We sell small flying toys through our own web shop and online marketplaces. We want a mini camera quadcopter whose hand controller is also its carrying case.

1. Volume is 200,000 sets a year. This is a cheap gift product, so cost matters more than anything except safety.
2. It flies for 6 minutes on a charge, indoors or in calm air, with thrust to spare for climbing.
3. The flight battery is 3.7 V nominal. It charges from our stock USB lead (keyed, two poles at 2.0 mm) without the aircraft being opened.
4. Control range is at least 50 m in the open.
5. It sends live pictures to a phone. Our phone clamp plugs into the controller by a flat tongue, 15 x 2.6 mm.
6. Packed for storage, the set fits within 150 x 105 x 70 mm. It weighs no more than 200 g with all batteries, the aircraft no more than 25 g.
7. The aircraft can be seen while it is stored.
8. The packed set survives a 1 m drop in its mailing box, with the aircraft still in place and undamaged.
9. Both thumbs steer proportionally. There are also two sets of four-way trims or shortcuts, and six single-press functions.
10. The controller runs on household batteries. Their compartment opens only with a tool, its fastener cannot get lost, and a battery put in backwards does no harm.
11. Customers replace a broken propeller without tools.
12. The aircraft has our bright metallic red on top; the controller is black with some red.
13. The maker is a toy moulder with small presses and an electronics line. No mould may have more than three side slides, and blades under about 0.7 mm thick do not fill reliably. Assembly is by hand, with screwdrivers, soldering irons and hand presses.

# The design

**What 6 minutes asks of 20 grams**

I set the aircraft at 20 g, which leaves a fifth of the 25 g limit in hand. Each of four rotors then carries 5 gf in a hover. I want nearly twice that at full throttle, 9 gf a rotor, so 36 gf lifts 20 g.

The rotors are 31 mm across on a 34 mm square, which leaves 3 mm between neighbouring discs. I estimate 0.17 mN m at 32,000 rpm in a hover and 0.31 mN m at 43,000 rpm at full throttle. Brushless motors would need four speed controllers, which a cheap toy can't carry. Gears would add pieces and noise. So each propeller sits directly on a bought 6 x 12 mm coreless brushed motor of 0.53 mN m per ampere and 2.1 ohm.

At full throttle the motor needs 4,500 rad/s x 0.00053 = 2.4 V, plus 0.58 A x 2.1 ohm = 1.2 V. That is 3.6 V, just within the cell's 3.7 V before that sags. The motor is rated at 0.25 mN m continuously and 0.34 at peak, so it covers a hover with margin and full throttle only in bursts.

In a hover the rotors draw 4 x 0.17 / 0.53 = 1.3 A. With about 0.3 A for camera, radio, lamps and losses, the aircraft draws 1.6 A. A 220 mAh cell used to 80% gives 0.176 / 1.6 x 60 = 6.6 minutes.

**Parking propellers that are wider than the case**

With its blades pointing outward, the aircraft reaches 24 + 15.5 = 39.5 mm from its centre. With clearance and a wall, the lid's radius would be nearly 42 mm, and the stick bezels begin 38 mm from the centre. With the blades turned along the wall, they reach only about 29 mm out, and a bay 68 mm across is enough. The price is that the customer must turn four propellers before shutting the lid.

A peg under each motor drops 5.1 mm into a tapered socket. Clips would hold harder, but people would pull on the rotors to free them. Under the shut lid the aircraft can't rise far enough for the pegs to leave their sockets.

The controller's batteries lie under the bay. Beside it, they would take the room of the thumbs.

**A lid that shows the aircraft and stays attached**

A loose lid gets lost, so this one is hinged. It is moulded in clear polycarbonate, because acrylic and polystyrene crack more readily in a drop. It turns on a 2 mm steel pin. An O-ring of 1.5 mm cord, squeezed into a 1.1 mm gap, gives friction. The lid weighs about 12 g, with its centre 34 mm from the pin, so it needs only 0.12 N x 34 mm = 4 N mm to stay where it is put.

The latch is a tongue of the lid itself, freed by two slits. Its barb catches by 0.65 mm under a ledge in the bay. A window in the bay's floor lets the mould's core form that ledge without a slide. Three slides form the latch and the two hinge eyes, which is the maker's limit.

**Thumbs, keys and household batteries**

Bought stick modules bring their own springs and potentiometers. They swing 25 degrees each way and stand 84 mm apart. Two rocking pads and seven buttons rest on fifteen tactile switches. Sticks and switches are soldered to one horseshoe-shaped board round the bay, so there is no wiring to the controls.

Two AAA cells start at 3.0 V, which leaves a 3 V regulator no headroom. Three give 4.5 V. Guards in front of the positive contacts pass only a cell's pip, and a diode backs them up. The door has two tabs and one screw, which a nylon washer retains.

**An aircraft built in layers**

A lower shell holds the motors in four pods, with ribs that grip the cans. The 0.8 mm flight board is clamped between this shell and the canopy. Four snap loops locate the canopy. Four 1.4 x 8 mm screws then run from the battery box through the lower shell and the board into the canopy, so one set of screws holds box, board and shells together.

The metallic canopy would screen the radio. Both aerials, 31 mm long for a quarter wave at 2.4 GHz, therefore leave through air windows at the seam. The same windows let out air that enters by slits under the rotors and passes the video board.

The cell's plug at the tail is also the aircraft's switch. Pulled out, it goes into the charging lead while the cell stays in its box. If all four rotors are blocked, they draw 4 x 3.7 / 2.1 = 7 A. The plug is rated at 9 A, and the cell's own protection cuts at 5 A. A single blocked rotor draws only 1.8 A, so the controller must stop it; to be tested.

The cell's door hooks in at the front and latches at the rear. The latch alone would open with a fingernail and, whatever the age group on the box, a child could then get out a lithium cell small enough to swallow. So a fifth 1.4 x 8 mm screw, beside the latch, locks the door, and a nylon washer retains it. Screw, washer and boss add about 0.2 g.

**Tooling for 200,000 sets**

At this volume every plastic piece is injection moulded. Shells, keys and caps are ABS, which takes texture, screws and metallising. Propellers are polypropylene, which bends where ABS would snap. Their blades are just over 0.7 mm thick over the outer half, because thinner ones may not fill. Battery contacts are stamped from nickel-plated steel.

**Leads and order of assembly**

Each motor's leads rise in a channel beside its can and are soldered on top of the board before the canopy goes on. In the controller, a looped lead with a plug lets the two shells part.

Keys go into the upturned top shell, and the finished board is screwed over them. The bottom shell follows with its contacts, then cells, door and lid. In the aircraft the order is motors, board, camera, canopy, battery box, screws, propellers, cell, and the door with its screw.

For service, propellers are meant to pull off by hand, and the flight cell's door opens with a small screwdriver.

**Check against the brief**

- Volume and cost: the processes suit 200,000 a year; not costed, which is due before tooling.
- 6 minutes: to be tested. The cell needs 0.22 x 3.7 / 0.00305 = 267 Wh per litre, at the top of what such cells hold. A weaker sample could fall short: the flight needs a capacity of 1.6 x 0.1 / 0.8 = 0.2 Ah, which the cell's maker must guarantee.
- Thrust to spare: 36 gf is an estimate, to be tested. It takes 3.6 V at the motors, so it falls as the cell runs down, and the sag at 2.6 A is still to be worked out.
- 3.7 V and the charging lead: met, with two keyed poles at 2.0 mm and the aircraft closed. The lead's 0.45 A is 2C, which the cell's data sheet must allow.
- 50 m range: to be tested.
- Live pictures: the video module is provided; to be tested. Phone clamp: its tongue fits a slot of 15.6 x 3 mm; how firmly it sits with a phone is to be tested.
- Size: met, 132 x 92 x 60 mm with the lid shut, within 150 x 105 x 70.
- Mass: met by estimate, about 155 g of 200 for the set and 20 g of 25 for the aircraft.
- Visible in storage: met, through the clear lid.
- 1 m drop: to be tested. Nothing presses the parked aircraft down, so it can rattle, and the blades have only about 1 mm to the lid. The lid still lacks a soft pad to hold the aircraft down.
- Controls: met, with two sticks, two four-way pads and six buttons besides the power button.
- Household batteries: met, with a screwed door, a retained screw and guarded contacts.
- Propeller change: no tool is intended, but the pull by hand is to be tested. The two hands carry no marks and are easily swapped, so matching marks must be added to hubs and arms.
- Colours: met, with a metallised red canopy and red caps on black shells.
- Tooling limits: slides met, with three at most. The blades are thinner than 0.7 mm along their edges and at their very tips, so the tips must grow from 0.6 to at least 0.7 mm and the blades' filling is to be tested. Small presses: the shells' clamping force is to be worked out. Hand assembly: met, by screws, solder, press fits, snaps and glue.

design.py (build123d, millimetres) builds the pieces and their assembly, and ends with product, the parts list, where each made piece names the folder of its shop programs. Its other words: bodies: what moves as one, the first standing still; joins: how the copies of a body hold; joints: a tree, each at 0 in the pose drawn; after: joints that move first; holds_by: the pair that keeps a setting, or hand, or load; loose: taken away before the rest moves; stops: copies that meet at the end of a range; followers: pushed along until they touch; springs: their two ends; cables: drawn only; order: each copy with the way it comes from, and how far; show: about six seconds of the product at work; limbs: a latch, tab or flap that bends as part of its piece; yearly: how many are made in a year; spec: the ratings, loads, sizes and flows of such a product; turn: leaves its place by turning; drives: what moves each axis; balances: it walks, flies, swims or balances. Part 1 of 2:

FILE: design.py
import math
from functools import cache

from build123d import *


# ---------------------------------------------------------------- transmitter: skin
WALL = 1.6
SIDE_WALL = 1.9
SEAM_Z, REVEAL = 20.0, 0.4
SEAM_TOP, SEAM_FOOT = SEAM_Z + REVEAL / 2, SEAM_Z - REVEAL / 2
LIP, LIP_TOP, LIP_GAP = 0.9, 21.2, 15.0
# Right half of the plan, front to rear, as corners (x, y, radius)
PLAN = [(29.5, -35.2, 30), (68.1, -54.6, 17.5), (60.5, 46.7, 15), (31, 46.7, 16), (21.3, 40.9, 3.5), (14.3, 47.3, 8), (0, 49.8, 40)]
SOLE = [(27, -21.8, 30), (61.6, -39, 11), (55, 38.5, 9), (30, 38.5, 14), (21, 36.5, 10), (13, 38.3, 12), (0, 39, 45)]
BELLY = [(SEAM_FOOT, 0), (15, 0.015), (10.5, 0.06), (6.5, 0.18), (3.5, 0.38), (1.3, 0.66), (0, 1)]  # height, share of the way from plan to sole
CROWN_Z, CROWN_Y, CROWN_RX, CROWN_RY = 34.4, 35, 1000, 480
EDGE_Z, EDGE_Y, EDGE_RX, EDGE_RY = 30.0, 39, 1700, 535  # the chamfer's lower edge
CHAMFER = 5.8
RECESS = [(0, -25.4, 0), (27, -25.4, 30), (48.6, -34.4, 7), (58, -26, 7), (38.4, -7.5, 26), (37.8, 12.6, 12), (20.5, 29.5, 11), (34, 50, 0), (0, 50, 0)]
RECESS_DEEP, RECESS_SLOPE = 1.1, 25
DECK_Z, DECK_Y, DECK_R = 28.0, 68, 32.2  # the low deck behind the bay
GROOVE_Y, GROOVE_W, GROOVE_DEEP = 9.6, 0.7, 0.45
BLISTER_Y, BLISTER_R, BLISTER_H, BLISTER_RIBS = (-13.5, 13.0), 37.6, 2.0, (-8, -4, 0)

BAY_R, BAY_WALL, BAY_FLOOR = 33.9, 1.2, 21.6
RIM = [(-34, 31.4), (0, 36.4), (34, 37.6)]  # y, z of the bay's rim
SOCKET_D, SOCKET_BORE, SOCKET_TOP, SOCKET_DEEP = 5.8, 3.9, 25.3, 5.3
SOCKET_TAPER = 6.5  # the bore leads the peg in, and holds it with 0.45 of play
CATCH_W, CATCH_R, CATCH_Z, CATCH_Y = 12.4, 31.55, 24.3, (-33.0, -27.0)  # ledge on the front wall, over a window in the floor
LEAD_IN_R = 33.3  # from the rim a ramp of 14 degrees leads the latch down to the ledge

# ---------------------------------------------------------------- transmitter: dome
HINGE_Y, HINGE_Z = 33.0, 39.2
DOME_OPEN, DOME_MOST = 90, 100
DOME_WALL, DOME_GAP, DOME_DRAFT = 1.3, 0.05, 1.0
ROOF = [(46.3, 40.5, 1), (56.8, 25, 0.5), (60.2, 12.8, 0)]  # height, corner radius, how round the six sides are
NOTCH_W, NOTCH_Y, EAR_R, EAR_X = 10.0, 30.3, 2.3, 8.4
NOTCH_BLEND = 1.7  # the corners of the notch's walls stand 1 clear of the parked rear blades
PIN_D, PIN_L, KNURL_D, KNURL_L, EYE_D = 2.0, 16, 2.09, 7, 2.2
RING_CORD, RING_GAP = 1.5, 1.1  # an O-ring on the pin, squeezed by a quarter: 25 N mm of friction against the dome's 4
LUG_X = (-NOTCH_W / 2 + 0.05, NOTCH_W / 2 - RING_GAP)
STOP_X, STOP_Y = (5.3, 8.5), (32.7, 38.0)
TONGUE_W, TONGUE_SLIT, TONGUE_TIP, TONGUE_ROOT, LINTEL_R = 11.2, 1.0, 20.5, 50.0, 30.5
TONGUE_R, TONGUE_T, TIP_LAND = 30.2, (1.2, 2.35), 0.6
BARB_R, BARB_Z, LATCH_SWING = 32.2, CATCH_Z - 0.3, 2.6  # it catches by 0.65, and 5 N on the ribs free it
FINGER_RIBS = [(32.6, 34.4), (35.6, 34.4), (38.6, 33.4)]  # height, radius

# ---------------------------------------------------------------- transmitter: controls
STICK_X, STICK_Y, STICK_PIVOT, STICK_TOP, STICK_SWING = 42.0, 30.0, 26.0, 45.8, 25
BEZEL_R, BEZEL_Z, BEZEL_BALL, BEZEL_OPEN, BEZEL_CORNER = 13.45, 33.8, 20.4, 18.3, 6.5
SKIRT_R, SKIRT_WALL, SKIRT_ANGLE, NECK_D, HEAD_D = 12.3, 1.1, 72, 4.9, 13.0
STICK_HEAD_Z = STICK_TOP - STICK_PIVOT - 1.6  # the head's widest line, above the pivot
DIMPLE_D, DIMPLE_RINGS = 1.0, ((0, 1), (2.0, 4), (4.2, 10))
DOT_D, DOT_RINGS = 0.35, ((1.2, 4), (2.2, 4), (3.1, 10), (4.2, 10))  # fine dots between the dimples
STEM_D, STEM_FLAT, STEM_TOP = 2.4, 0.8, 16.0
MODULE_W, MODULE_H, POT_T, POT_W, GIMBAL, TRUNNION_D = 13.0, 10.4, 2.8, 9.0, (7.0, 9.6, 3.2), 2.0
MODULE_LEGS = [(x, y) for x in (-5, 5) for y in (-5, 5)]
POT_PINS = [[(MODULE_W / 2 + POT_T / 2, k * 2.5) for k in (-1, 0, 1)], [(k * 2.5, -MODULE_W / 2 - POT_T / 2) for k in (-1, 0, 1)]]
PAD_X, PAD_Y, PAD_D, PAD_TOP, PAD_RING_D, PAD_RING_Z = 49.0, -2.5, 14.1, 33.9, 16.6, 32.9
PAD_Z, PAD_PIVOT_D = 27.6, 3.0
PAD_SEAT, PAD_FLANGE_D, PAD_REACH, PAD_ROCK, PAD_TWIST, PAD_MARK = 29.3, 16.4, 5.8, 2.5, 1.4, 0.35
BUTTONS = {"Large": (48.2, -26.6, 5.8, 30.5), "Middle": (41.7, -21.9, 4.8, 31.2), "Small": (36.5, -18.2, 4.0, 31.6)}  # x, y, diameter, top
BUTTON_SEAT, BUTTON_FLANGE, FLANGE_T, PLAY, KEY_GAP, CORE_D = 26.0, 0.6, 1.0, 0.15, 0.4, 1.3
POWER_Y, POWER_D, POWER_TOP = 40.4, 9.6, 30.2
LAMP_X, LAMP_D = 10.3, 2.0
TACT_W, TACT_H, TACT_STEM, TACT_TOP, TACT_TRAVEL = 4.5, 3.2, 2.4, 5.0, 0.25

# ---------------------------------------------------------------- transmitter: inside
BOARD_Z, BOARD_T, BOARD_BAY_R = 18.0, 1.6, 32.0
BOARD_TOP = BOARD_Z + BOARD_T
KEY_Z = BOARD_TOP + TACT_TOP
BOARD_PLAN = [(30, -29, 2), (50, -38, 6), (62.5, -27, 8), (56.8, 42, 9), (31, 42, 6), (21.3, 37.3, 5), (13.5, 44.3, 4), (0, 45.8, 20)]
SHELL_SCREWS = [(s * x, y) for s in (1, -1) for x, y in ((56, -22), (21.5, 31.5))]
BOARD_SCREWS = [(s * x, y) for s in (1, -1) for x, y in ((53.5, 12.5), (45.5, -15.5))]
SCREW_D, SCREW_LONG, SCREW_SHORT, PILOT_D, CLEAR_D, BOSS_D, WELL_D = 2.2, 9.5, 6.5, 1.75, 2.4, 4.6, 4.9
CELL_D, CELL_L, CELL_PITCH, CELL_Y, CELL_Z = 10.3, 44.3, 10.8, 6.0, 6.85  # IEC LR03
CELL_WAYS = (1, -1, 1)  # the side of each cell's plus
CONTACT_T, CONTACT_FOOT, CONTACT_W, CONTACT_BARB, STUD_D, STUD_H = 0.4, 1.6, 8.4, 0.16, 1.6, 1.4
SPRING_D, SPRING_WIRE, SPRING_COILS, SPRING_FREE, SPRING_L = 5.5, 0.5, 3.5, 8.0, 4.8  # 4.5 N, 3.1 on the shortest cell; it takes no set when pressed solid
TAG_W, TAG_TOP, TAG_HOLE = 2.4, 16.6, 1.0
RAIL_LIP, PIP_GAP = (0.95, 2.45), 4.6  # at each plus the lips stand 0.6 before the stud, and pass only a cell's pip
SIGN_X, SIGN, SIGN_DEEP = 17.0, (4.5, 1.0), 0.3
ROOM_X, ROOM_Y, ROOM_TOP = (CELL_L + STUD_H + SPRING_L) / 2 + CONTACT_T, 1.5 * CELL_PITCH + 0.2, 12.2
DOOR_T, DOOR_X, DOOR_Y, DOOR_TABS, DOOR_SCREW_Y, DOOR_SCREW_Z = 1.5, 27.8, (-16.5, 33.5), (-14, 14), 29.3, 2.0
DOOR_TAB_Z, DOOR_SLOT, DOOR_SWING = 2.05, 3.5, 32  # swung so far about its front edge, the door lifts off
DOOR_BOSS_Z, KEEPER_D, KEEPER_T = DOOR_SCREW_Z + 1.2, 4.0, 0.4
MOUNT_W, MOUNT_Z, MOUNT_Y, MOUNT_TOP, MOUNT_RIB = 15.6, (11.5, 14.5), (36.6, 38.0), 17.4, 1.2  # takes the 15 x 2.6 tongue of the phone clamp, a plug-in accessory
BUZZER_AT, SUPPLY_AT, MAST_AT = (-40, -8), (38.5, 8), (-52, 7)

# ---------------------------------------------------------------- aircraft; its origin is the middle of its seam
HOVER_X, HOVER_Y, HOVER_Z = 0.7, 2.0, 51.0
ROTOR_PITCH = 34.0
ARM = ROTOR_PITCH / math.sqrt(2)
ARMS = {"front left": -45, "front right": -135, "rear right": 135, "rear left": 45}
SKIN, FLOOR = 1.05, 1.0
# Level sections of the canopy: height, waist, arm tip, and the arm's half width at three stations
CANOPY = [(0, 10.9, 24.5, 4.7, 3.0, 2.7), (2.0, 10.55, 24.1, 4.4, 2.7, 2.35), (3.9, 9.8, 22.4, 4.0, 2.35, 1.55), (5.5, 8.7, 18.8, 3.65, 2.1, 1.15),
          (6.9, 7.2, 14.4, 3.1, 1.95, 1.05), (8.0, 5.2, 9.4, 2.4, 1.6, 0.9), (8.65, 3.0, 4.9, 1.5, 1.05, 0.6), (8.95, 0.6, 0.8, 0.35, 0.25, 0.15)]
CANOPY_ROOM = [(-0.5, 10.0, 23.5, 3.8, 2.1, 1.8), (1.8, 9.6, 22.8, 3.5, 1.85, 1.45), (3.4, 8.95, 21.0, 3.25, 1.6, 0.9), (4.8, 8.0, 17.7, 3.1, 1.55, 0.7),
               (6.05, 6.7, 13.7, 2.8, 1.6, 0.8), (7.05, 4.9, 9.0, 2.2, 1.4, 0.8), (7.65, 2.9, 4.8, 1.45, 1.0, 0.55), (7.95, 0.6, 0.8, 0.35, 0.25, 0.15)]
STATIONS = (0.22, 0.55, 0.86)
BULB_BLEND, POD_BLEND = 1.2, 0.8  # where the arms run into the motors' housings
BULB_R, COLLAR_R, COLLAR_Z, SPOUT_R, SPOUT_Z, SPOUT_BORE = 4.3, 3.2, (6.2, 9.0), 2.5, 10.3, 3.2
TRAY_Z, POD_R, POD_FOOT, PEG_D, PEG_TIP = -3.2, 3.9, -12.3, 2.6, -17.4
SLOT_W, SLOT_TOP, SLOT_ANGLES, POD_RIB = 1.7, -7.4, (-90, 0, 90), 0.9
LOOP_W, LOOP_BAR, LOOP_R, LOOP_Z, TAB_R = 5.8, 0.9, (4.42, 5.35), (-3.3, 2.85), 4.73
LOOP_ROOT, LOOP_RAIL, RELIEF_W, RELIEF_ANGLE = -2.7, 1.15, 1.6, 34  # the pod is cut away behind each leg, down to its root
WINDOW_W, WINDOW_H, WINDOW_ANGLES = 7.0, 2.2, (0, 90, 180)
GILLS, GILL_W, GILL_REACH, GILL_SWEEP, GILL_Z = (14.8, 17.4), 1.0, 1.7, 1.5, 4.3  # two chevron slits on each arm let the rotor's wash in
LENS_D, HOOD_D, NOSE_Y = 3.2, 5.1, -13.0
BOX_X, BOX_Y, BOX_FOOT, BOX_SILL, BOX_STEP, BOX_WALL = 9.9, (-12.5, 14.6), -13.7, -5.6, -9.3, 1.2
BOX_DOOR_T = 0.95
BOX_FLOOR, BOX_ROOF = BOX_FOOT + BOX_DOOR_T, TRAY_Z - SKIN
CHEEK_X, CHEEK_Y, CHEEK_NOTCH = (10.75, 12.2), 7.6, (5.6, -9.9)
HOOK_W, HOOK_Z, HOOK, HOOK_WINDOW, CLASP_W, CLASP_T = 2.2, -10.6, 0.4, 1.1, 5.7, 1.15
CLASP_WINDOW, CLASP_Y, CLASP_GAP, CLASP_SWING = 4.0, BOX_Y[0] + CLASP_T - 0.05, 1.4, 20
SNAP_W, SNAP_T, SNAP_Y, SNAP_Z, SNAP_TOP = 7.4, (1.25, 1.15), BOX_Y[1] + 0.2, -5.7, -4.2  # the door's rear latch: with the screw out, a nail draws it back with 1.4 N, at 0.7% strain
LOCK_AT, LOCK_D, LOCK_KEEPER_D = (6.2, 15.8), 4.6, 2.8  # the screw beside the latch, so that the door opens only with a tool
TAKE_OFF = Vector(HOVER_X, HOVER_Y, HOVER_Z + POD_FOOT - SOCKET_TOP)  # from the sockets to the hover
PROP_D, HUB_D, HUB_FOOT, HUB_TOP, BLADE_Z, HUB_NECK, HUB_HOLE = 31.0, 2.7, 5.8, 15.1, 12.9, 2.5, 2.0
BLADE = [(0.9, 1.3, 1.0), (2.6, 2.5, 0.9), (5, 4.1, 0.8), (8, 4.9, 0.75), (11, 4.8, 0.75), (13.5, 3.8, 0.75), (15, 2.3, 0.75), (PROP_D / 2, 1.0, 0.6)]
BLADE_SLOPE = (0.55, 0.26)  # at the axis and at the tip
CAMBER = 0.06  # of the width
AEROFOIL = [(0.03, 0.62), (0.12, 0.94), (0.3, 1), (0.55, 1), (0.8, 0.92), (0.975, 0.42)]  # share of the width behind the leading edge, share of the thickness
PROP_ANGLES = {"front left": 45, "front right": 135, "rear right": 45, "rear left": 135}

# ---------------------------------------------------------------- aircraft: inside
MOTOR_D, MOTOR_L, MOTOR_Z, SHAFT_D, SHAFT_L, SEAT_D = 6.0, 12.0, -8.3, 0.8, 6.0, 6.1  # 0612 coreless motor
WIRE_WAY_W, WIRE_WAY_R, SUMP_D = 1.5, 3.9, 4.8
RIB_W, RIB_L, CRUSH = 1.5, 2.8, 0.045  # ribs and flats that are crushed by what is pressed in
FLIGHT_Z, FLIGHT_T, FLIGHT_WAIST, FLIGHT_ARM, FLIGHT_TIP = -0.6, 0.8, 9.55, 1.85, 18.4
FLIGHT_TOP = FLIGHT_Z + FLIGHT_T
POST_AT, POST_D, FINE_D, FINE_L, FINE_PILOT, FINE_CLEAR = 7.3, 3.3, 1.4, 8, 1.1, 1.6
POSTS = [(x * POST_AT, y * POST_AT) for x in (1, -1) for y in (1, -1)]
CAMERA_W, CAMERA_Y = 2 * (-TRAY_Z - FLOOR), (-9.2, -7.0)
FOAM, FOAM_CORNER, FOAM_AT = (5, 5, 1), 1.0, (2.9, -3.8)  # under the barometer
VIDEO, VIDEO_Y, HEADER_AT, HEADER_H, HEADER_PITCH, HEADER_HOLE = (10.4, 11, 0.8), 1.0, (3.2, 1.2), 2.5, 1.27, 0.65
HEADER_PINS = [(HEADER_AT[0] + i * HEADER_PITCH, HEADER_AT[1] + j * HEADER_PITCH) for i in (-1, 0, 1) for j in (-0.5, 0.5)]
PACK, PACK_Y, PACK_TAPE = (17, 23, 7.8), -9.9, 3.2
PACK_TOP, CUSHION, SCREW_SEAT = BOX_FLOOR + PACK[2], (3.6, 18, 1), BOX_ROOF + 0.1  # the screws' heads lie sunk in the box's roof
JACK, PLUG, POLE = (7.4, 4.4, 3.4), (3.6, 4.0, 2.2), 0.625  # in the transmitter: two poles at 1.25 mm
PLUG_END = JACK[1] / 2 + 1
TAIL_JACK, TAIL_PIN_Y, TAIL_POLE, TAIL_PIN_D, TAIL_HOLE = (5.6, 7.0, 2.5), 7.4, 1.0, 1.0, 1.2  # in the tail: two solid pins at 2.0 mm
TAIL_NOSE, TAIL_GRIP = (4.4, 4.0, 1.7), 6.6  # the plug stands 5.4 clear of the box's rear wall, and 1.9 clear of the door screw's boss, which lies lower and to one side
TAIL_MOUTH = TAIL_PIN_Y - TAIL_PIN_D + TAIL_JACK[1]
CORD_D, CORD_X, CORD_Z, CORD_NOTCH = 1.0, -6.4, -10.3, 2.4  # the cell's lead, and where it leaves the box
PAD_R, PAD_SPREAD, LEAD_D, LEAD_NOTCH = 17.1, 0.65, 0.5, 1.1
LIGHT_R, LIGHT_D, AERIAL_AT = 17.0, 2.5, (-7.9, 0.3)


# ================================================================ shared shapes
def tan(degrees):
    return math.tan(math.radians(degrees))


def polar(r, degrees, z=0.0, side=0.0):
    """The point r along that direction and side to the left of it."""
    return Vector(r, side, z).rotate(Axis.Z, degrees)


def post(at, d, z0, z1, draft=0.75):
    """A round boss or hole: d across at z0, narrowing by the draft toward z1."""
    plane = Plane((at[0], at[1], z0), x_dir=(1, 0, 0), z_dir=(0, 0, z1 - z0))
    high = abs(z1 - z0)
    return Solid.make_cone(d / 2, d / 2 - high * tan(draft), high, plane) if draft else Solid.make_cylinder(d / 2, high, plane)


def slab(xs, ys, z0, z1, draft=0.0):
    """A block between xs and ys at z0, narrowing by the draft toward z1."""
    (x0, x1), (y0, y1), k = sorted(xs), sorted(ys), abs(z1 - z0) * tan(draft)
    if not draft:
        return Solid.make_box(x1 - x0, y1 - y0, abs(z1 - z0), Plane((x0, y0, min(z0, z1))))
    rings = [Wire.make_polygon([(x0 + e, y0 + e, z), (x1 - e, y0 + e, z), (x1 - e, y1 - e, z), (x0 + e, y1 - e, z)]) for e, z in ((0, z0), (k, z1))]
    return Solid.make_loft(rings, ruled=True)


def span(width, middle=0.0):
    return middle - width / 2, middle + width / 2


def profile(points, place):
    """A face through points; a point given as [u, v] is the middle of an arc."""
    edges, last, middle = [], place(*points[0]), None
    for point in [*points[1:], points[0]]:
        if isinstance(point, list):
            middle = place(*point)
            continue
        edges.append(Edge.make_line(last, place(*point)) if middle is None else Edge.make_three_point_arc(last, middle, place(*point)))
        last, middle = place(*point), None
    return Face(Wire(edges))


def turned(points, at=(0, 0)):
    """The profile (r, z) revolved about the upright through at."""
    return Solid.revolve(profile(points, lambda r, z: Vector(at[0] - r, at[1], z)), 360, Axis((at[0], at[1], 0), (0, 0, 1)))


def pilot(at, d, z, deep):
    """The hole for a thread-forming screw that enters upward at z, with its lead-in."""
    return turned([(0, z - 0.1), (0.68 * d, z - 0.1), (d / 2 + 0.03, z + 0.2 * d), (d / 2 + 0.03 - deep * tan(0.55), z + deep), (0, z + deep)], at)


def lobed(d, z0, z1):
    """The bore for a pressed shaft: it clears the shaft but for three flats, which yield."""
    corners = [polar(d - 2 * CRUSH, angle, z0) for angle in (60, 180, 300)]
    return post((0, 0), d + 0.06, z0, z1, 0) & Solid.extrude(Face(Wire.make_polygon(corners)), (0, 0, z1 - z0))


def across(points, xs):
    """The profile (y, z) extruded from xs[0] to xs[1]."""
    return Solid.extrude(profile(points, lambda y, z: Vector(xs[0], y, z)), (xs[1] - xs[0], 0, 0))


def both_halves(half):
    return [*half, *((-x, y, r) for x, y, r in half[::-1] if x)]


def contour(corners, inset=0.0, height=0.0):
    """The outline through corners (x, y, radius), anticlockwise and moved in by inset. height is a level, or a function of x and y."""
    points, bends = [Vector(x, y) for x, y, _ in corners], []
    for k, (p, (_, _, radius)) in enumerate(zip(points, corners)):
        a, b = (p - points[k - 1]).normalized(), (points[(k + 1) % len(points)] - p).normalized()
        turn = math.atan2(a.cross(b).Z, a.dot(b))
        inward = (a + b).rotate(Axis.Z, 90).normalized()
        p += inward * (inset / math.cos(turn / 2))
        r = radius and max(radius - inset if turn > 0 else radius + min(inset, 1.5), 0.3 * radius)
        reach = r * abs(math.tan(turn / 2))
        bends.append((p - a * reach, p + inward * math.copysign(r / math.cos(turn / 2) - r, turn), p + b * reach))
    edges = []
    for k, (start, middle, end) in enumerate(bends):
        edges += [Edge.make_three_point_arc(start, middle, end)] if corners[k][2] else []
        edges.append(Edge.make_line(end, bends[(k + 1) % len(bends)][0]))
    if not callable(height):
        return Wire(edges).translate((0, 0, height))
    lifted = lambda p: (p.X, p.Y, height(p.X, p.Y))
    return Wire([Edge.make_spline([lifted(e @ (k / 8)) for k in range(9)], parameters=list(range(9))) for e in edges])


def level(z):
    return lambda x, y: z


def sloped(corners, z0, z1, inset0, inset1):
    return Solid.make_loft([contour(corners, inset0, z0), contour(corners, inset1, z1)], ruled=True)


def rounded_square(width, radius, at=(0, 0)):
    return [(at[0] + x * width / 2, at[1] + y * width / 2, radius) for x, y in ((1, -1), (1, 1), (-1, 1), (-1, -1))]


# ================================================================ transmitter
OUTLINE = both_halves(PLAN)
SIDES = (1, -1)
STICKS = [(s * STICK_X, STICK_Y) for s in SIDES]
PADS = [(s * PAD_X, PAD_Y) for s in SIDES]
SOCKETS = [(x * ROTOR_PITCH / 2, y * ROTOR_PITCH / 2) for x in SIDES for y in SIDES]
LAMPS = [(s * LAMP_X, POWER_Y) for s in SIDES]
BUTTON_SEATS = [(s * x, y, d) for s in SIDES for x, y, d, _ in BUTTONS.values()]
CELL_ROWS = [CELL_Y + k * CELL_PITCH for k in (-1, 0, 1)]


def crown_z(x, y):
    return CROWN_Z - x * x / (2 * CROWN_RX) - (y - CROWN_Y) ** 2 / (2 * CROWN_RY)


def edge_z(x, y):
    return EDGE_Z - x * x / (2 * EDGE_RX) - (y - EDGE_Y) ** 2 / (2 * EDGE_RY)


@cache
def over_crown(down):
    """All that lies above the crowned face, lowered by down."""
    r = CROWN_RY - down
    arc = [(CROWN_Y + r * math.sin(t), CROWN_Z - CROWN_RY + r * math.cos(t)) for t in (-0.21, -0.08, 0.05)]
    section = profile([arc[0], list(arc[1]), arc[2], (arc[2][0], 60), (arc[0][0], 60)], lambda y, z: Vector(0, y, z))
    axis = Axis((0, 0, CROWN_Z - CROWN_RX), (0, 1, 0))
    return Solid.revolve(section.rotate(axis, -5), 10, axis)


def chamfered(foot, inset, down):
    """The side wall and its chamfer, moved in by inset and down by down."""
    beyond = lambda x, y: crown_z(x, y) - down + 0.6
    rings = [contour(OUTLINE, inset, level(foot)), contour(OUTLINE, inset + 0.2, lambda x, y: edge_z(x, y) - down),
             contour(OUTLINE, inset / 4 + CHAMFER + 0.9, beyond), contour(OUTLINE, inset / 4 + CHAMFER + 1.0, level(42))]
    return Solid.make_loft(rings, ruled=True)


def recess(grow, down):
    """The sunken field round the bay and the small buttons."""
    lean = lambda x, y, by: crown_z(x, y) + by
    corners = both_halves([c for c in RECESS if c[0]])
    rings = [contour(corners, 1.4 - grow, level(15)), contour(corners, 2 * tan(RECESS_SLOPE) - grow + 0.3 * bool(grow), lambda x, y: lean(x, y, -2 - down)),
             contour(corners, -tan(RECESS_SLOPE) - grow, lambda x, y: lean(x, y, 1 - down)), contour(corners, -0.8 - grow, level(42))]
    return Solid.make_loft(rings, ruled=True) & over_crown(RECESS_DEEP + down)


def deck(grow):
    return Solid.make_cone(DECK_R + grow * 0.55, DECK_R + grow * 0.55 + 6, 12, Plane((0, DECK_Y, DECK_Z - grow)))


def under_rim(rise=0.0):
    """All that lies below the bay's rim."""
    (y0, z0), (y1, z1), (y2, z2) = [(y, z + rise) for y, z in RIM]
    return across([(y0 - 30, 5), (y2 + 30, 5), (y2 + 30, z2), (y2, z2), [y1, z1], (y0, z0), (y0 - 30, z0)], (-60, 60))


def groove(side):
    """The panel line from the recess out over the chamfer to the seam."""
    rim = next(e for e in contour(OUTLINE).edges() if e.length > 40 and e.center().X > 50)
    x = (rim @ ((GROOVE_Y - (rim @ 0).Y) / ((rim @ 1).Y - (rim @ 0).Y))).X
    path = [(u, crown_z(u, GROOVE_Y) - GROOVE_DEEP) for u in (37, 47, x - CHAMFER - 0.1)]
    path += [(x - 0.2 - GROOVE_DEEP, edge_z(x, GROOVE_Y) - 0.2), (x - GROOVE_DEEP, SEAM_Z - 1), (x + 3, SEAM_Z - 1), (x + 3, 38), (37, 38)]
    return Solid.extrude(profile(path, lambda u, z: Vector(side * u, GROOVE_Y - GROOVE_W / 2, z)), (0, GROOVE_W, 0))


def blister(side):
    """The low crescent beside the bay, with its three ribs."""
    y0, y1 = BLISTER_Y
    corners = [(27, y0, 0), (BLISTER_R + 1.3, y0, 5), (BLISTER_R - 0.9, y1 - 4, 12), (30, y1 + 2, 0), (27, y1 + 2, 0)]
    floor = lambda by: lambda x, y: crown_z(x, y) - RECESS_DEEP + by
    body = Solid.make_loft([contour(corners, 0, level(28.6)), contour(corners, 0.2, floor(-0.1)), contour(corners, 1.5, floor(BLISTER_H + 0.6)), contour(corners, 1.6, level(38))], ruled=True)
    body -= over_crown(RECESS_DEEP - BLISTER_H)
    for y in BLISTER_RIBS:
        x, z = BLISTER_R + 0.55 - (y - BLISTER_RIBS[0]) * 0.098, crown_z(BLISTER_R, y) - RECESS_DEEP
        rib = profile([(33, z - 0.5), (x + 0.1, z - 0.5), (x - 1.1, z + BLISTER_H + 0.45), (33, z + BLISTER_H + 0.55)], lambda u, w: Vector(u, y - 0.5, w))
        body += Solid.extrude(rib, (0, 1.0, 0))
    return body if side > 0 else body.mirror(Plane.YZ)


def bezel(at, wall):
    centre = BEZEL_Z - math.sqrt(BEZEL_BALL**2 - BEZEL_R**2)
    r, ball = BEZEL_R - wall, BEZEL_BALL - wall
    on_ball = lambda u: (u, centre + math.sqrt(ball**2 - u * u))
    return turned([(0, 28), (r + 0.15, 28), on_ball(r), list(on_ball(10)), on_ball(6), (0, on_ball(6)[1])], at)


def on_hinge(d, xs):
    return Solid.make_cylinder(d / 2, max(xs) - min(xs), Plane((min(xs), HINGE_Y, HINGE_Z), z_dir=(1, 0, 0)))


def opened(degrees):
    return Pos(0, HINGE_Y, HINGE_Z) * Rot(-degrees, 0, 0) * Pos(0, -HINGE_Y, -HINGE_Z)


def dome_tube(wall):
    return post((0, 0), 2 * (BAY_R - wall) + 0.2, 28, 65, DOME_DRAFT)


def catch_window():
    """Opens the bay's floor under the ledge that holds the latch's barb."""
    return slab(span(CATCH_W + 1.2), (-34, CATCH_Y[1]), SEAM_Z - 1, CATCH_Z, 1) & post((0, 0), -2 * CATCH_Y[0], SEAM_Z - 1, CATCH_Z + 1)


def catch_ledge():
    return turned([(CATCH_R, CATCH_Z - 0.5), (LEAD_IN_R, CATCH_Z - 0.5), (LEAD_IN_R, 30), (CATCH_R, 30)]) & slab(span(CATCH_W - 1), (-40, -25), CATCH_Z - 1, 31, 1)


def latch_lead_in():
    (foot, low), high = (CATCH_R - 0.1, CATCH_Z + 0.2), RIM[0][1] + 2
    cone = turned([(0, low), (foot, low), (foot + (LEAD_IN_R - foot) * (high - low) / (RIM[0][1] - low), high), (0, high)])
    return cone & slab(span(CATCH_W), (-40, -25), low - 1, high + 1, -1)


@cache
def top_skin():
    with BuildPart() as skin:
        add(chamfered(SEAM_TOP, 0, 0))
        add(over_crown(0), mode=Mode.SUBTRACT)
        add([recess(0, 0), deck(0)], mode=Mode.SUBTRACT)
        add([groove(s) for s in SIDES], mode=Mode.SUBTRACT)
        add([blister(s) for s in SIDES])
        add([bezel(at, 0) for at in STICKS])
        add([post(at, PAD_RING_D, PAD_RING_Z, 28, -5) for at in PADS])
        add(post((0, 0), 2 * BAY_R + 0.3, 24, 39) - (slab(span(90), span(90), 30, 45) - under_rim()))
    return skin.part


@cache
def top_room():
    with BuildPart() as room:
        add(chamfered(SEAM_Z - 2, SIDE_WALL, 0.9))
        add(over_crown(WALL), mode=Mode.SUBTRACT)
        add([recess(WALL - 0.3, WALL), deck(WALL)], mode=Mode.SUBTRACT)
        add([bezel(at, WALL) for at in STICKS])
        add([post((0, 0), 2 * BAY_R - 0.1, SEAM_TOP, 40, -1), slab(span(2 * LIP_GAP - 1), (-40, -28), SEAM_TOP, 32, -1)], mode=Mode.SUBTRACT)
        # guides and seats under the keys, a peg that keeps each pad from turning, and the screw bosses
        inner = [post((x, y), d + 2.9, BUTTON_SEAT, 33, -1) for x, y, d in BUTTON_SEATS]
        inner += [post(at, PAD_RING_D + 0.8, PAD_SEAT, 33, 0) for at in PADS]
        inner += [slab(span(1.0, x), span(1.0, y + PAD_FLANGE_D / 2 - 0.2), PAD_Z + 0.3, PAD_SEAT + 1) for x, y in PADS]
        inner += [post(at, BOSS_D, SEAM_TOP, 36, -0.6) for at in SHELL_SCREWS + BOARD_SCREWS]
        add(inner, mode=Mode.SUBTRACT)
        # rebate for the bottom shell's lip
        add(sloped(OUTLINE, SEAM_Z - 1, LIP_TOP + 0.1, SIDE_WALL - LIP - 0.1, SIDE_WALL - LIP - 0.05) - sloped(OUTLINE, 15, 25, 2.6, 2.6) - slab(span(2 * LIP_GAP - 0.4), (-40, -25), 15, 25))
    return room.part


def make_top_shell():
    with BuildPart() as shell:
        add(top_skin())
        add(top_room(), mode=Mode.SUBTRACT)
        # the bay, with its sockets and the pad under the hinge
        add(post((0, 0), 2 * (BAY_R - BAY_WALL) - 0.4, BAY_FLOOR, 42, -1), mode=Mode.SUBTRACT)
        add(catch_ledge())
        add(latch_lead_in(), mode=Mode.SUBTRACT)
        fittings = [post(at, SOCKET_D, SOCKET_TOP, BAY_FLOOR - 0.5, -1) for at in SOCKETS] + [slab(span(7.8), (29.9, 33.2), 28.2, BAY_FLOOR - 0.5, -1)]
        fittings += [post(at, SOCKET_BORE + 2 * BAY_WALL, SEAM_TOP + 0.5, SOCKET_TOP - SOCKET_DEEP - WALL, 0) for at in SOCKETS]
        fittings += [post(at, BOSS_D, SEAM_TOP, BOARD_TOP, 0) for at in SHELL_SCREWS + BOARD_SCREWS]
        # the lug for the dome's pin, and a saddle under each ear, on whose back edge the dome leans when wide open
        relief = on_hinge(PIN_D + 2 * RING_CORD + 0.4, span(2 * EAR_X + 0.6))
        add(relief, mode=Mode.SUBTRACT)
        lug = slab(LUG_X, span(2 * EAR_R, HINGE_Y), HINGE_Z, BAY_FLOOR - 0.5, -0.6) - slab(span(12), (33.3, 40), 15, DECK_Z - 0.4)
        saddles = [slab([s * x for x in STOP_X], STOP_Y, HINGE_Z, DECK_Z - 0.4, -0.6) - opened(DOME_MOST) * dome_tube(-0.03) - relief for s in SIDES]
        add([*fittings, lug, on_hinge(2 * EAR_R, LUG_X), *saddles])
        holes = [on_hinge(PIN_D, span(NOTCH_W + 0.2))]
        # openings
        holes += [sloped(rounded_square(BEZEL_OPEN, BEZEL_CORNER, at), 33, 40, 0.05, -0.1) for at in STICKS]
        holes += [post(at, PAD_D + 0.6, PAD_SEAT - 0.01, 36, -0.6) for at in PADS]
        holes += [post((x, y), d + 2 * PLAY, BUTTON_SEAT - 0.5, 34, -0.6) for x, y, d in BUTTON_SEATS]
        holes += [post((0, POWER_Y), POWER_D + 2 * PLAY, DECK_Z - 3, DECK_Z + 8, -0.6), *(post(at, LAMP_D, DECK_Z - 3, DECK_Z + 1, 0) for at in LAMPS)]
        holes += [post(at, SOCKET_BORE, SOCKET_TOP, SOCKET_TOP - SOCKET_DEEP, SOCKET_TAPER) for at in SOCKETS]
        holes += [pilot(at, PILOT_D, BOARD_TOP, max(7, crown_z(*at) - BOARD_TOP - 3.5)) for at in SHELL_SCREWS + BOARD_SCREWS]
        add([*holes, catch_window()], mode=Mode.SUBTRACT)
    return shell.part


def belly(wall):
    """The bottom shell's body, or with wall the room inside it."""
    rings = []
    for z, share in BELLY:
        corners = both_halves([tuple(a + (b - a) * share for a, b in zip(p, q)) for p, q in zip(PLAN, SOLE)])
        inset, rise = wall * (1 - share) ** 0.8, wall * 0.9 * share**0.6
        rings.append(contour(corners, inset, level(z + rise + (2.0 if wall and z == SEAM_FOOT else 0))))
    return Solid.make_loft(rings)


def door_plan(gap):
    y0, y1 = DOOR_Y[0] - gap, DOOR_Y[1] + gap
    return both_halves([(DOOR_X + gap, y0, 2), (DOOR_X + gap, y1 - 9, 2), (4.5 + gap, y1 - 9, 1.5), (4.5 + gap, y1, 4)])


def contact_places():
    """Bridges and terminals in the cell room: along the end wall, up, and out toward the cell."""
    at = lambda side, y: Location(Plane((side * ROOM_X, y, 0), x_dir=(0, -side, 0), z_dir=(-side, 0, 0)))
    return [at(s, CELL_Y - s * CELL_PITCH / 2) for s in SIDES], [at(s, CELL_Y + s * CELL_PITCH) for s in SIDES]


def mount_slot():
    """Runs through the rear wall and the bulkhead behind it."""
    rings = [Wire.make_polygon([(x, y, z) for x, z in ((-half, MOUNT_Z[0] - e), (half, MOUNT_Z[0] - e), (half, MOUNT_Z[1] + e), (-half, MOUNT_Z[1] + e))])
             for y in (MOUNT_Y[0] - 1, 70) for e in [(y - MOUNT_Y[0]) * tan(0.55)] for half in [MOUNT_W / 2 + e]]
    return Solid.make_loft(rings, ruled=True)


def make_bottom_shell():
    with BuildPart() as shell:
        add(belly(0))
        add(sloped(OUTLINE, SEAM_FOOT - 0.5, LIP_TOP, SIDE_WALL - LIP, SIDE_WALL - LIP + 0.05) - slab(span(2 * LIP_GAP), (-40, -25), SEAM_FOOT, 25))
        add(belly(SIDE_WALL), mode=Mode.SUBTRACT)
        # all that follows is: cell room, door seat and screw wells
        add([slab(span(2 * (ROOM_X + WALL)), span(2 * (ROOM_Y + WALL), CELL_Y), ROOM_TOP + WALL, 1, -0.6), sloped(door_plan(0), 1, DOOR_T + WALL, -WALL - 0.2, -WALL)])
        add([post((0, DOOR_SCREW_Y), BOSS_D, 12, 2, -1), post((0, DOOR_SCREW_Y), WELL_D + 5.2, DOOR_BOSS_Z + WALL, 2, -1)])
        add(slab(span(WELL_D + 5), (CELL_Y + ROOM_Y + 1, DOOR_SCREW_Y), DOOR_BOSS_Z + WALL, 2, -1))
        # the phone clamp's seat: a bulkhead, tied to the rear wall by two ribs
        x = MOUNT_W / 2 + WALL
        add([rib & belly(0.5) for rib in (slab(span(2 * (x + MOUNT_RIB) + 0.4), MOUNT_Y, MOUNT_TOP, 0, -0.55), *(slab((s * x, s * (x + MOUNT_RIB)), (MOUNT_Y[0] + 0.5, 52), MOUNT_TOP, 0, -0.55) for s in SIDES))])
        add([post(at, WELL_D + 2.4, BOARD_Z, 0.5, -0.75) & belly(0.5) for at in SHELL_SCREWS])
        add([slab(span(2 * ROOM_X), span(2 * ROOM_Y, CELL_Y), ROOM_TOP, -1, -0.6), sloped(door_plan(0.2), -1, DOOR_T, -0.05, 0)], mode=Mode.SUBTRACT)
        add([post(at, WELL_D, BOARD_Z - WALL, -1, -0.75) for at in SHELL_SCREWS], mode=Mode.SUBTRACT)
        # cradle ribs between the cells, and the rails that the contacts slide behind
        add([slab(span(36), span(1.2, CELL_Y + s * CELL_PITCH / 2), ROOM_TOP + 0.5, ROOM_TOP - 2.6, 2) for s in SIDES])
        land = CELL_PITCH - CONTACT_W
        for s in SIDES:
            for y in (CELL_Y - 1.5 * CELL_PITCH, CELL_Y + s * CELL_PITCH / 2, CELL_Y + 1.5 * CELL_PITCH):
                add(slab((s * (ROOM_X + 0.6), s * (ROOM_X - 1.5)), span(land, y), ROOM_TOP + 0.3, DOOR_T + 0.1, 0.5))
                add(slab([s * (ROOM_X - u) for u in RAIL_LIP], span(land + 1.6, y), ROOM_TOP + 0.3, DOOR_T + 0.1, 0.5) & slab(span(60), span(2 * ROOM_Y + WALL, CELL_Y), 0, 20))
        # guards that keep a reversed cell off the plus studs
        for s, y in zip(CELL_WAYS, CELL_ROWS):
            reach = lambda k: min(CELL_PITCH - CONTACT_W / 2 + 0.8, abs(CELL_Y + k * ROOM_Y - y) + 0.5)
            add([slab([s * (ROOM_X - u) for u in RAIL_LIP], (y + k * PIP_GAP / 2, y + k * reach(k)), ROOM_TOP + 0.3, DOOR_T + 0.1, 0.5) for k in SIDES])
        holes = [post(at, CLEAR_D, BOARD_Z - WALL - 1, BOARD_Z + 1, 0) for at in SHELL_SCREWS]
        holes += [pilot((0, DOOR_SCREW_Y), PILOT_D, DOOR_BOSS_Z + KEEPER_T + 0.1, 6.5), post((0, DOOR_SCREW_Y), WELL_D + 2.4, 1, DOOR_BOSS_Z, 0)]
        holes += [post((0, DOOR_SCREW_Y), KEEPER_D + 0.3, 2, DOOR_BOSS_Z + KEEPER_T + 0.1, 0), mount_slot()]
        # the cells' polarity, sunk in the room's roof
        holes += [slab(span(SIGN[0], s * SIGN_X), span(SIGN[1], y), ROOM_TOP - 1, ROOM_TOP + SIGN_DEEP) for s in SIDES for y in CELL_ROWS]
        holes += [slab(span(SIGN[1], s * SIGN_X), span(SIGN[0], y), ROOM_TOP - 1, ROOM_TOP + SIGN_DEEP) for s, y in zip(CELL_WAYS, CELL_ROWS)]
        holes += [slab((s * ROOM_X, s * (ROOM_X - 1.0)), span(TAG_W + 0.6, CELL_Y + s * CELL_PITCH), ROOM_TOP - 0.01, ROOM_TOP + WALL + 1) for s in SIDES]
        holes += [slab(span(6.6, x), (DOOR_Y[0] - 0.2, DOOR_Y[0] + DOOR_SLOT), 1, 5) for x in DOOR_TABS]
        holes += [slab(span(6.6, x), (DOOR_Y[0] - 2.5, DOOR_Y[0]), DOOR_TAB_Z - 0.05, 5) for x in DOOR_TABS]
        holes += [post((BUZZER_AT[0] + p.X, BUZZER_AT[1] + p.Y), 1.4, -1, 3, 0) for p in (polar(2.8, a) for a in range(0, 360, 60))]
        add(holes, mode=Mode.SUBTRACT)
    return shell.part


def make_cell_door():
    floor = DOOR_TAB_Z
    with BuildPart() as door:
        add(sloped(door_plan(0), 0, DOOR_T, 0.05, 0))
        y = DOOR_Y[0]
        add([across([(y + 0.05, 1), (y + 1.6, 1), (y + 1.5, floor + 1.1), (y - 1.4, floor + 1.1), (y - 1.4, floor + 0.3), (y - 1.0, floor), (y + 0.05, floor)], span(6, x)) for x in DOOR_TABS])
        add(post((0, DOOR_SCREW_Y), WELL_D + 1.8, 1, DOOR_BOSS_Z, 0))
        add([post((0, DOOR_SCREW_Y), CLEAR_D, -1, 4, 0), post((0, DOOR_SCREW_Y), WELL_D - 0.3, -1, DOOR_SCREW_Z, 0)], mode=Mode.SUBTRACT)
        with BuildSketch():
            with Locations((0, 19)), GridLocations(0, 2, 1, 4):
                SlotOverall(16, 1.0)
        extrude(amount=0.3, mode=Mode.SUBTRACT)
    return door.part


def contact(studs, width, tag):
    """A contact plate with an embossed stud for each cell: it meets the cell's pip, or centres the spring."""
    stud = lambda x, z: post((x, CELL_Z), STUD_D + 2 * STUD_H, z, z + STUD_H, 45)
    with BuildPart() as plate:
        with BuildSketch():
            Polygon(*contact_outline(width, tag), align=None)
            if tag:
                with Locations((0, TAG_TOP - TAG_W / 2)):
                    Circle(TAG_HOLE / 2, mode=Mode.SUBTRACT)
        extrude(amount=CONTACT_T)
        add([stud(x, CONTACT_T) for x in studs])
        add([stud(x, 0) for x in studs], mode=Mode.SUBTRACT)
    return plate.part


def contact_outline(width, tag):
    x, top = width / 2 - 0.1, ROOM_TOP - 0.05
    half = [(x, CONTACT_FOOT), (x, top - 2.4), (x + CONTACT_BARB, top - 2.4), (x + CONTACT_BARB, top - 1.6), (x - 0.2, top)]
    half += [(TAG_W / 2, top), (TAG_W / 2, TAG_TOP - 0.4), (TAG_W / 2 - 0.4, TAG_TOP)] if tag else []
    return half + [(-u, v) for u, v in half[::-1]]


def make_bridge_contact():
    return contact(span(CELL_PITCH), CELL_PITCH + CONTACT_W, False)


def make_end_contact():
    return contact([0], CONTACT_W, True)


def make_cell_spring():
    with BuildPart() as spring:
        with BuildSketch():
            Circle(SPRING_D / 2)
            Circle(SPRING_D / 2 - SPRING_WIRE, mode=Mode.SUBTRACT)
        extrude(amount=SPRING_L)
    return spring.part


def roof(down):
    """All that lies under the dome's six facets, lowered by down."""
    rings = []
    for z, r, roundness in ROOF:
        sides = []
        for k in range(6):
            a, b = polar(r, 60 * k, z - down), polar(r, 60 * k + 60, z - down)
            sides.append(Edge.make_spline([(a + (b - a) * (i / 6)) * (1 - roundness) + polar(r, 60 * k + 10 * i, z - down) * roundness for i in range(7)], parameters=list(range(7))))
        rings.append(Wire(sides))
    return Solid.make_loft(rings)


def dome_body(wall):
    return dome_tube(wall) - (slab(span(90), span(90), ROOF[0][0] + 1, 70) - roof(wall * 1.1))


def latch_gap():
    return slab(span(TONGUE_W + 2 * TONGUE_SLIT + 0.6), (-70, -25), TONGUE_ROOT, TONGUE_TIP, -0.6)


def tongue_faces(z):
    """The radii of the tongue's inner and outer face at that height."""
    inner = TONGUE_R - (z - TONGUE_TIP) * tan(0.55)
    return inner, inner + TONGUE_T[0] + (TONGUE_T[1] - TONGUE_T[0]) * (z - BARB_Z) / (TONGUE_ROOT - BARB_Z)

def make_dome():
    outer, shoulder = lambda z: (tongue_faces(z)[1], z), TONGUE_ROOT + 2.5
    with BuildPart() as dome:
        add(dome_body(0))
        # the notch at the hinge has its own walls, and a lintel spreads the latch's load along the shoulder
        lintel = slab(span(2 * TONGUE_W), (-40, -20), TONGUE_ROOT, 65, -0.6) - post((0, 0), 2 * LINTEL_R - 0.1, TONGUE_ROOT - 1, 65)
        walls = slab(span(NOTCH_W + 2 * DOME_WALL), (NOTCH_Y - DOME_WALL, 40), 36, 65, -0.6)
        walls = walls.fillet(NOTCH_BLEND, [edge for edge in walls.edges() if edge.length > 2 * NOTCH_W and edge.center().Y < NOTCH_Y])
        room = dome_body(DOME_WALL) - [walls, slab(span(2 * EAR_X + 1), (HINGE_Y - EAR_R - 0.1, 40), 36, 65, -0.6), lintel]
        add([room, under_rim(DOME_GAP)], mode=Mode.SUBTRACT)
        add(on_hinge(2 * EAR_R, span(2 * EAR_X)))
        add([slab(span(NOTCH_W), (NOTCH_Y, 40), 36, 65, -0.6), on_hinge(EYE_D, span(30))], mode=Mode.SUBTRACT)
        # the latch: a tapered tongue between two slits, with three finger ribs and a barb whose long ramp passes inside the bay's rim
        add(latch_gap(), mode=Mode.SUBTRACT)
        edge = [(TONGUE_R, TONGUE_TIP), (TONGUE_R + TIP_LAND, TONGUE_TIP), (BARB_R, BARB_Z - 0.2), (BARB_R, BARB_Z), outer(BARB_Z)]
        for z, r in FINGER_RIBS:
            edge += [outer(z - 0.65), (r - 0.3, z - 0.5), [r, z], (r - 0.3, z + 0.5), outer(z + 0.65)]
        edge += [outer(TONGUE_ROOT - 1), (BAY_R - 0.6, TONGUE_ROOT + 0.3), (LINTEL_R, shoulder), (tongue_faces(shoulder)[0], shoulder)]
        add(turned(edge) & slab(span(TONGUE_W), (-40, -25), TONGUE_TIP - 1, 60, -0.5))
    return dome.part


def stem(d, z0, z1):
    """The stick's stem with its flat."""
    return post((0, 0), d, z0, z1, 0) - slab((STEM_FLAT, 3), span(6), z0 - 1, z1 + 1)


def make_stick_cap():
    top, r, neck = STICK_TOP - STICK_PIVOT, HEAD_D / 2, NECK_D / 2
    ball = lambda radius, degrees: (radius * math.sin(math.radians(degrees)), radius * math.cos(math.radians(degrees)))
    inner, root = SKIRT_R - SKIRT_WALL, math.degrees(math.asin((neck + 0.7) / SKIRT_R))
    hem = ball(inner, SKIRT_ANGLE)[1]
    skirt = [(0, inner), list(ball(inner, 35)), ball(inner, SKIRT_ANGLE), (math.sqrt(SKIRT_R**2 - hem**2), hem), list(ball(SKIRT_R, 40)), ball(SKIRT_R, root)]
    waist = [[neck + 0.2, SKIRT_R - 0.1], (neck, SKIRT_R + 0.5), (neck, top - 5.2), [neck + 0.45, top - 4.3], (neck + 1.3, top - 3.8)]
    head = [(r - 1.0, STICK_HEAD_Z - 1.2), [r, STICK_HEAD_Z], (r - 1.0, STICK_HEAD_Z + 1.2), [r / 2, top - 0.15], (0, top)]
    with BuildPart() as cap:
        add(turned(skirt + waist + head))
        add(lobed(STEM_D, inner - 1, STEM_TOP) & stem(STEM_D + 0.1, inner - 1, STEM_TOP), mode=Mode.SUBTRACT)
        with BuildSketch(Plane.XY.offset(top - 0.8)):
            for radius, count in DIMPLE_RINGS:
                with PolarLocations(radius, count):
                    Circle(DIMPLE_D / 2)
        extrude(amount=1, mode=Mode.SUBTRACT)
        with BuildSketch(Plane.XY.offset(top - 0.45)):
            for radius, count in DOT_RINGS:
                with PolarLocations(radius, count, 180 / count):
                    Circle(DOT_D / 2)
        extrude(amount=1, mode=Mode.SUBTRACT)
    return cap.part


def make_pad():
    top, r, key, board = PAD_TOP - PAD_Z, PAD_D / 2, KEY_Z - PAD_Z, BOARD_TOP - PAD_Z + 0.15
    with BuildPart() as pad:
        add(turned([(r - 1.6, 0), (PAD_FLANGE_D / 2, 0), (PAD_FLANGE_D / 2, FLANGE_T), (r + 0.05, FLANGE_T), (r - 0.05, top - 0.3), (r - 0.3, top), (0, top), (0, top - 1.6), (r - 1.7, top - 1.6)]))
        # four feet on the switches, a pivot that meets the board before two opposite ones can click, and a notch against turning
        add([turned([(0, key), (0.5, key), (0.9, key + 0.4), (1.1, top - 1), (0, top - 1)], tuple(polar(PAD_REACH, a))[:2]) for a in range(0, 360, 90)])
        add(turned([(0, board), (0.4, board), (PAD_PIVOT_D / 2 - 0.2, board + 0.3), (PAD_PIVOT_D / 2, top - 1), (0, top - 1)]))
        add(slab(span(1.4), (r + 0.2, r + 3), -1, 2), mode=Mode.SUBTRACT)
        with BuildSketch(Plane.XY.offset(top)):
            with PolarLocations(0, 4):
                Polygon((2.3, -1.5), (3.0, -1.5), (3.0, 1.5), (2.3, 1.5), align=None)
                Polygon((3.8, -1.5), (4.5, -1.5), (5.8, 0), (4.5, 1.5), (3.8, 1.5), align=None)
            with PolarLocations(0, 4, 45):
                Polygon((1.5, 0), (r + 1, -1.5), (r + 1, 1.5), align=None)
        extrude(amount=-PAD_MARK, mode=Mode.SUBTRACT)
    return pad.part


def button(d, top, seat):
    """A cored key cap that stands on its switch, its flange clear of the seat by more than the pieces stray."""
    r, flange, high = d / 2, seat - KEY_GAP - KEY_Z, top - KEY_Z
    with BuildPart() as cap:
        add(turned([(0, 0), (r + BUTTON_FLANGE, 0), (r + BUTTON_FLANGE, flange), (r, flange), (r - 0.06, high - 1.6), (r - 0.3, high - 0.25), [r - 0.4, high - 0.07], (r - 0.6, high), (0, high)]))
        if d > 3 * TACT_STEM:
            add(post((0, 0), d - 2.6, 0, high - WALL) - post((0, 0), TACT_STEM + 0.4, 0, high, -0.75), mode=Mode.SUBTRACT)
        else:
            add(post((0, 0), CORE_D, 0, high - WALL), mode=Mode.SUBTRACT)
    return cap.part


def make_large_button():
    return button(*BUTTONS["Large"][2:], BUTTON_SEAT)


def make_middle_button():
    return button(*BUTTONS["Middle"][2:], BUTTON_SEAT)


def make_small_button():
    return button(*BUTTONS["Small"][2:], BUTTON_SEAT)


def make_power_button():
    return button(POWER_D, POWER_TOP, DECK_Z - WALL)


def board_holes():
    """x, y and diameter of the transmitter board's holes."""
    holes = [(x, y, CLEAR_D) for x, y in SHELL_SCREWS + BOARD_SCREWS]
    return holes + [(x + u, y + v, 1.0) for x, y in STICKS for u, v in MODULE_LEGS + POT_PINS[0] + POT_PINS[1]]


def make_transmitter_board():
    x = BOARD_PLAN[0][0]
    with BuildPart() as board:
        with BuildSketch():
            add(Face(contour(both_halves([(x - 3, BOARD_PLAN[0][1], 0), *BOARD_PLAN[1:]]))))
            Circle(BOARD_BAY_R, mode=Mode.SUBTRACT)
            Rectangle(2 * x, 60, align=(Align.CENTER, Align.MAX), mode=Mode.SUBTRACT)
            for u, v, d in board_holes():
                with Locations((u, v)):
                    Circle(d / 2, mode=Mode.SUBTRACT)
        extrude(amount=BOARD_T)
    return board.part


# ---------------------------------------------------------------- bought for the transmitter
def make_stick_module():
    pivot, side = STICK_PIVOT - BOARD_TOP, MODULE_W / 2
    pot = across([(-POT_W / 2, 0), (POT_W / 2, 0), (POT_W / 2, pivot - 0.6), [0, pivot + 3.9], (-POT_W / 2, pivot - 0.6)], (side - 0.1, side + POT_T))
    with BuildPart() as frame:
        Box(MODULE_W, MODULE_W, MODULE_H, align=(Align.CENTER, Align.CENTER, Align.MIN))
        fillet(frame.edges().filter_by(Axis.Z), 1)
        add([pot, pot.rotate(Axis.Z, -90), *(post(at, 0.8, 0.5, -BOARD_T - 1, 0) for at in MODULE_LEGS + POT_PINS[0] + POT_PINS[1])])
        add([slab(span(GIMBAL[0] + 0.1), span(MODULE_W - 1.6), 1, MODULE_H + 1), trunnion(MODULE_W, 0.06).translate((0, 0, pivot))], mode=Mode.SUBTRACT)
    return frame.part


def trunnion(length, gap=0.0):
    return Solid.make_cylinder((TRUNNION_D + gap) / 2, length, Plane((-length / 2, 0, 0), z_dir=(1, 0, 0)))


def make_stick_gimbal():
    """Rocks about x in the frame, and carries the stem on a cross pin."""
    with BuildPart() as gimbal:
        Box(*GIMBAL)
        add(trunnion(MODULE_W - 0.1))
        add([slab(span(GIMBAL[0] - 1.8), span(4.1), -3, 3), trunnion(GIMBAL[1] - 1.5, 0.06).rotate(Axis.Z, 90)], mode=Mode.SUBTRACT)
    return gimbal.part


def make_stick_stem():
    with BuildPart() as lever:
        Cylinder(1.9, 4, rotation=(90, 0, 0))
        add([trunnion(GIMBAL[1] - 1.6).rotate(Axis.Z, 90), post((0, 0), STEM_D, 0, 9, 0), stem(STEM_D, 9, STEM_TOP)])
    return lever.part


def make_key_switch():
    with BuildPart() as case:
        Box(TACT_W, TACT_W, TACT_H, align=(Align.CENTER, Align.CENTER, Align.MIN))
        add([slab((s * TACT_W / 2, s * (TACT_W / 2 + 0.7)), span(1.4), 0, 0.3) for s in SIDES])
        add([post((0, 0), 3.2, TACT_H - 1.4 - TACT_TRAVEL, TACT_H - 0.6, 0), post((0, 0), TACT_STEM + 0.1, TACT_H - 1, TACT_H + 1, 0)], mode=Mode.SUBTRACT)
    return case.part


def make_key_plunger():
    with BuildPart() as plunger:
        add([post((0, 0), 3.1, TACT_H - 1.4, TACT_H - 0.6, 0), post((0, 0), TACT_STEM, TACT_H - 1, TACT_TOP, 0)])
    return plunger.part


def make_hinge_pin():
    """Knurled in the middle, where the lug holds it."""
    r, knurl, end = PIN_D / 2 - 0.01, KNURL_L / 2, PIN_L / 2
    half = [(KNURL_D / 2, knurl - 0.4), (r, knurl), (r, end - 0.3), (r - 0.3, end), (0, end)]
    with BuildPart() as pin:
        add(turned([(u, -z) for u, z in half[::-1]] + half))
    return pin.part


def make_friction_ring():
    with BuildPart() as ring:
        Torus((PIN_D + RING_CORD) / 2, RING_CORD / 2)
    return ring.part


def make_cell():
    with BuildPart() as cell:
        Cylinder(CELL_D / 2, CELL_L - 1.2, align=(Align.CENTER, Align.CENTER, Align.MIN))
        chamfer(cell.edges().filter_by(GeomType.CIRCLE), 0.4)
        Cylinder(1.85, CELL_L, align=(Align.CENTER, Align.CENTER, Align.MIN))
    return cell.part


def tapping_screw(d, length):
    head, high = 1.9 * d, 0.83 * d
    with BuildPart() as screw:
        add(turned([(0, -length), (0.1 * d, -length), (d / 2, 0.8 * d - length), (d / 2, 0), (head / 2, 0), (head / 2, 0.55 * high), [0.44 * head, 0.85 * high], (head / 3, high), (0, high)]))
        with BuildSketch(Plane.XY.offset(high)):
            Rectangle(d, 0.22 * d)
            Rectangle(0.22 * d, d)
        extrude(amount=-0.5 * high, mode=Mode.SUBTRACT)
    return screw.part


def make_screw_keeper(d=KEEPER_D, screw=SCREW_D):
    """Grips a door screw's thread behind the door."""
    with BuildPart() as washer:
        with BuildSketch():
            Circle(d / 2)
            Circle(screw / 2 - 0.03, mode=Mode.SUBTRACT)
        extrude(amount=KEEPER_T)
    return washer.part


def make_socket():
    """Lies under a board, its mouth toward +y."""
    with BuildPart() as socket:
        add(slab(span(JACK[0] - 2.2), span(JACK[1]), 0, -JACK[2]))
        add(slab(span(JACK[0]), (-0.6, JACK[1] / 2), 0, -1.2))
        add(plug_body(0.05), mode=Mode.SUBTRACT)
    return socket.part


def plug_body(gap):
    ys, z = (PLUG_END - PLUG[1], PLUG_END), -JACK[2] / 2
    body = slab(span(PLUG[0] + 2 * gap), ys, z - PLUG[2] / 2 - gap, z + PLUG[2] / 2 + gap)
    return body + slab(span(0.8 + 2 * gap), ys, z, z - PLUG[2] / 2 - 0.3 - gap)  # with its key


def make_plug():
    with BuildPart() as plug:
        add(plug_body(0))
    return plug.part


# ================================================================ aircraft
def star(z, waist, tip, *widths, inset=0.0):
    """A level section of the four-armed body."""
    waist, tip, root = waist - inset, tip - inset, waist / math.sqrt(2)
    flank = [(root + (tip + inset - root) * t, w - inset) for t, w in zip(STATIONS, widths)]
    points = []
    for angle in (45, 135, 225, 315):
        points += [polar(tip, angle, z), *(polar(a, angle, z, b) for a, b in flank[::-1]), polar(waist, angle + 45, z), *(polar(a, angle + 90, z, -b) for a, b in flank)]
    steps = [0.7, 1, 1.1, 0.9, 0.9, 1.1, 1, 0.7] * 4
    return Wire([Edge.make_spline(points, periodic=True, parameters=[sum(steps[:k]) for k in range(33)])])


def on_arms(*shapes):
    """Four copies of each shape drawn on the origin, with +x pointing outward."""
    return [shape.moved(Rot(0, 0, angle) * Pos(ARM, 0)) for shape in shapes for angle in ARMS.values()]


def barrel(d, y0, y1):
    return Solid.make_cylinder(d / 2, y1 - y0, Plane((0, y0, 0), x_dir=(1, 0, 0), z_dir=(0, 1, 0)))


def air_windows(more=0.0):
    """Open at the seam; the aerials leave by two of them."""
    return [slab((8.6, 13), span(WINDOW_W + 2 * more), -0.5, WINDOW_H + more, 8).rotate(Axis.Z, angle) for angle in WINDOW_ANGLES]


def gills(more=0.0):
    def chevron(r, z, e):
        x, tip = r - ARM, GILL_REACH + e
        half = [(x - e, 0.2), (x + GILL_SWEEP - e, tip), (x + GILL_SWEEP + GILL_W + e, tip), (x + GILL_W + e, 0.2)]
        return Wire.make_polygon([*((u, v, z) for u, v in half), *((u, -v, z) for u, v in half[::-1])])

    return on_arms(*(Solid.make_loft([chevron(r, GILL_Z - more, more), chevron(r, GILL_Z + 3, 0.12 + more)], ruled=True) for r in GILLS))
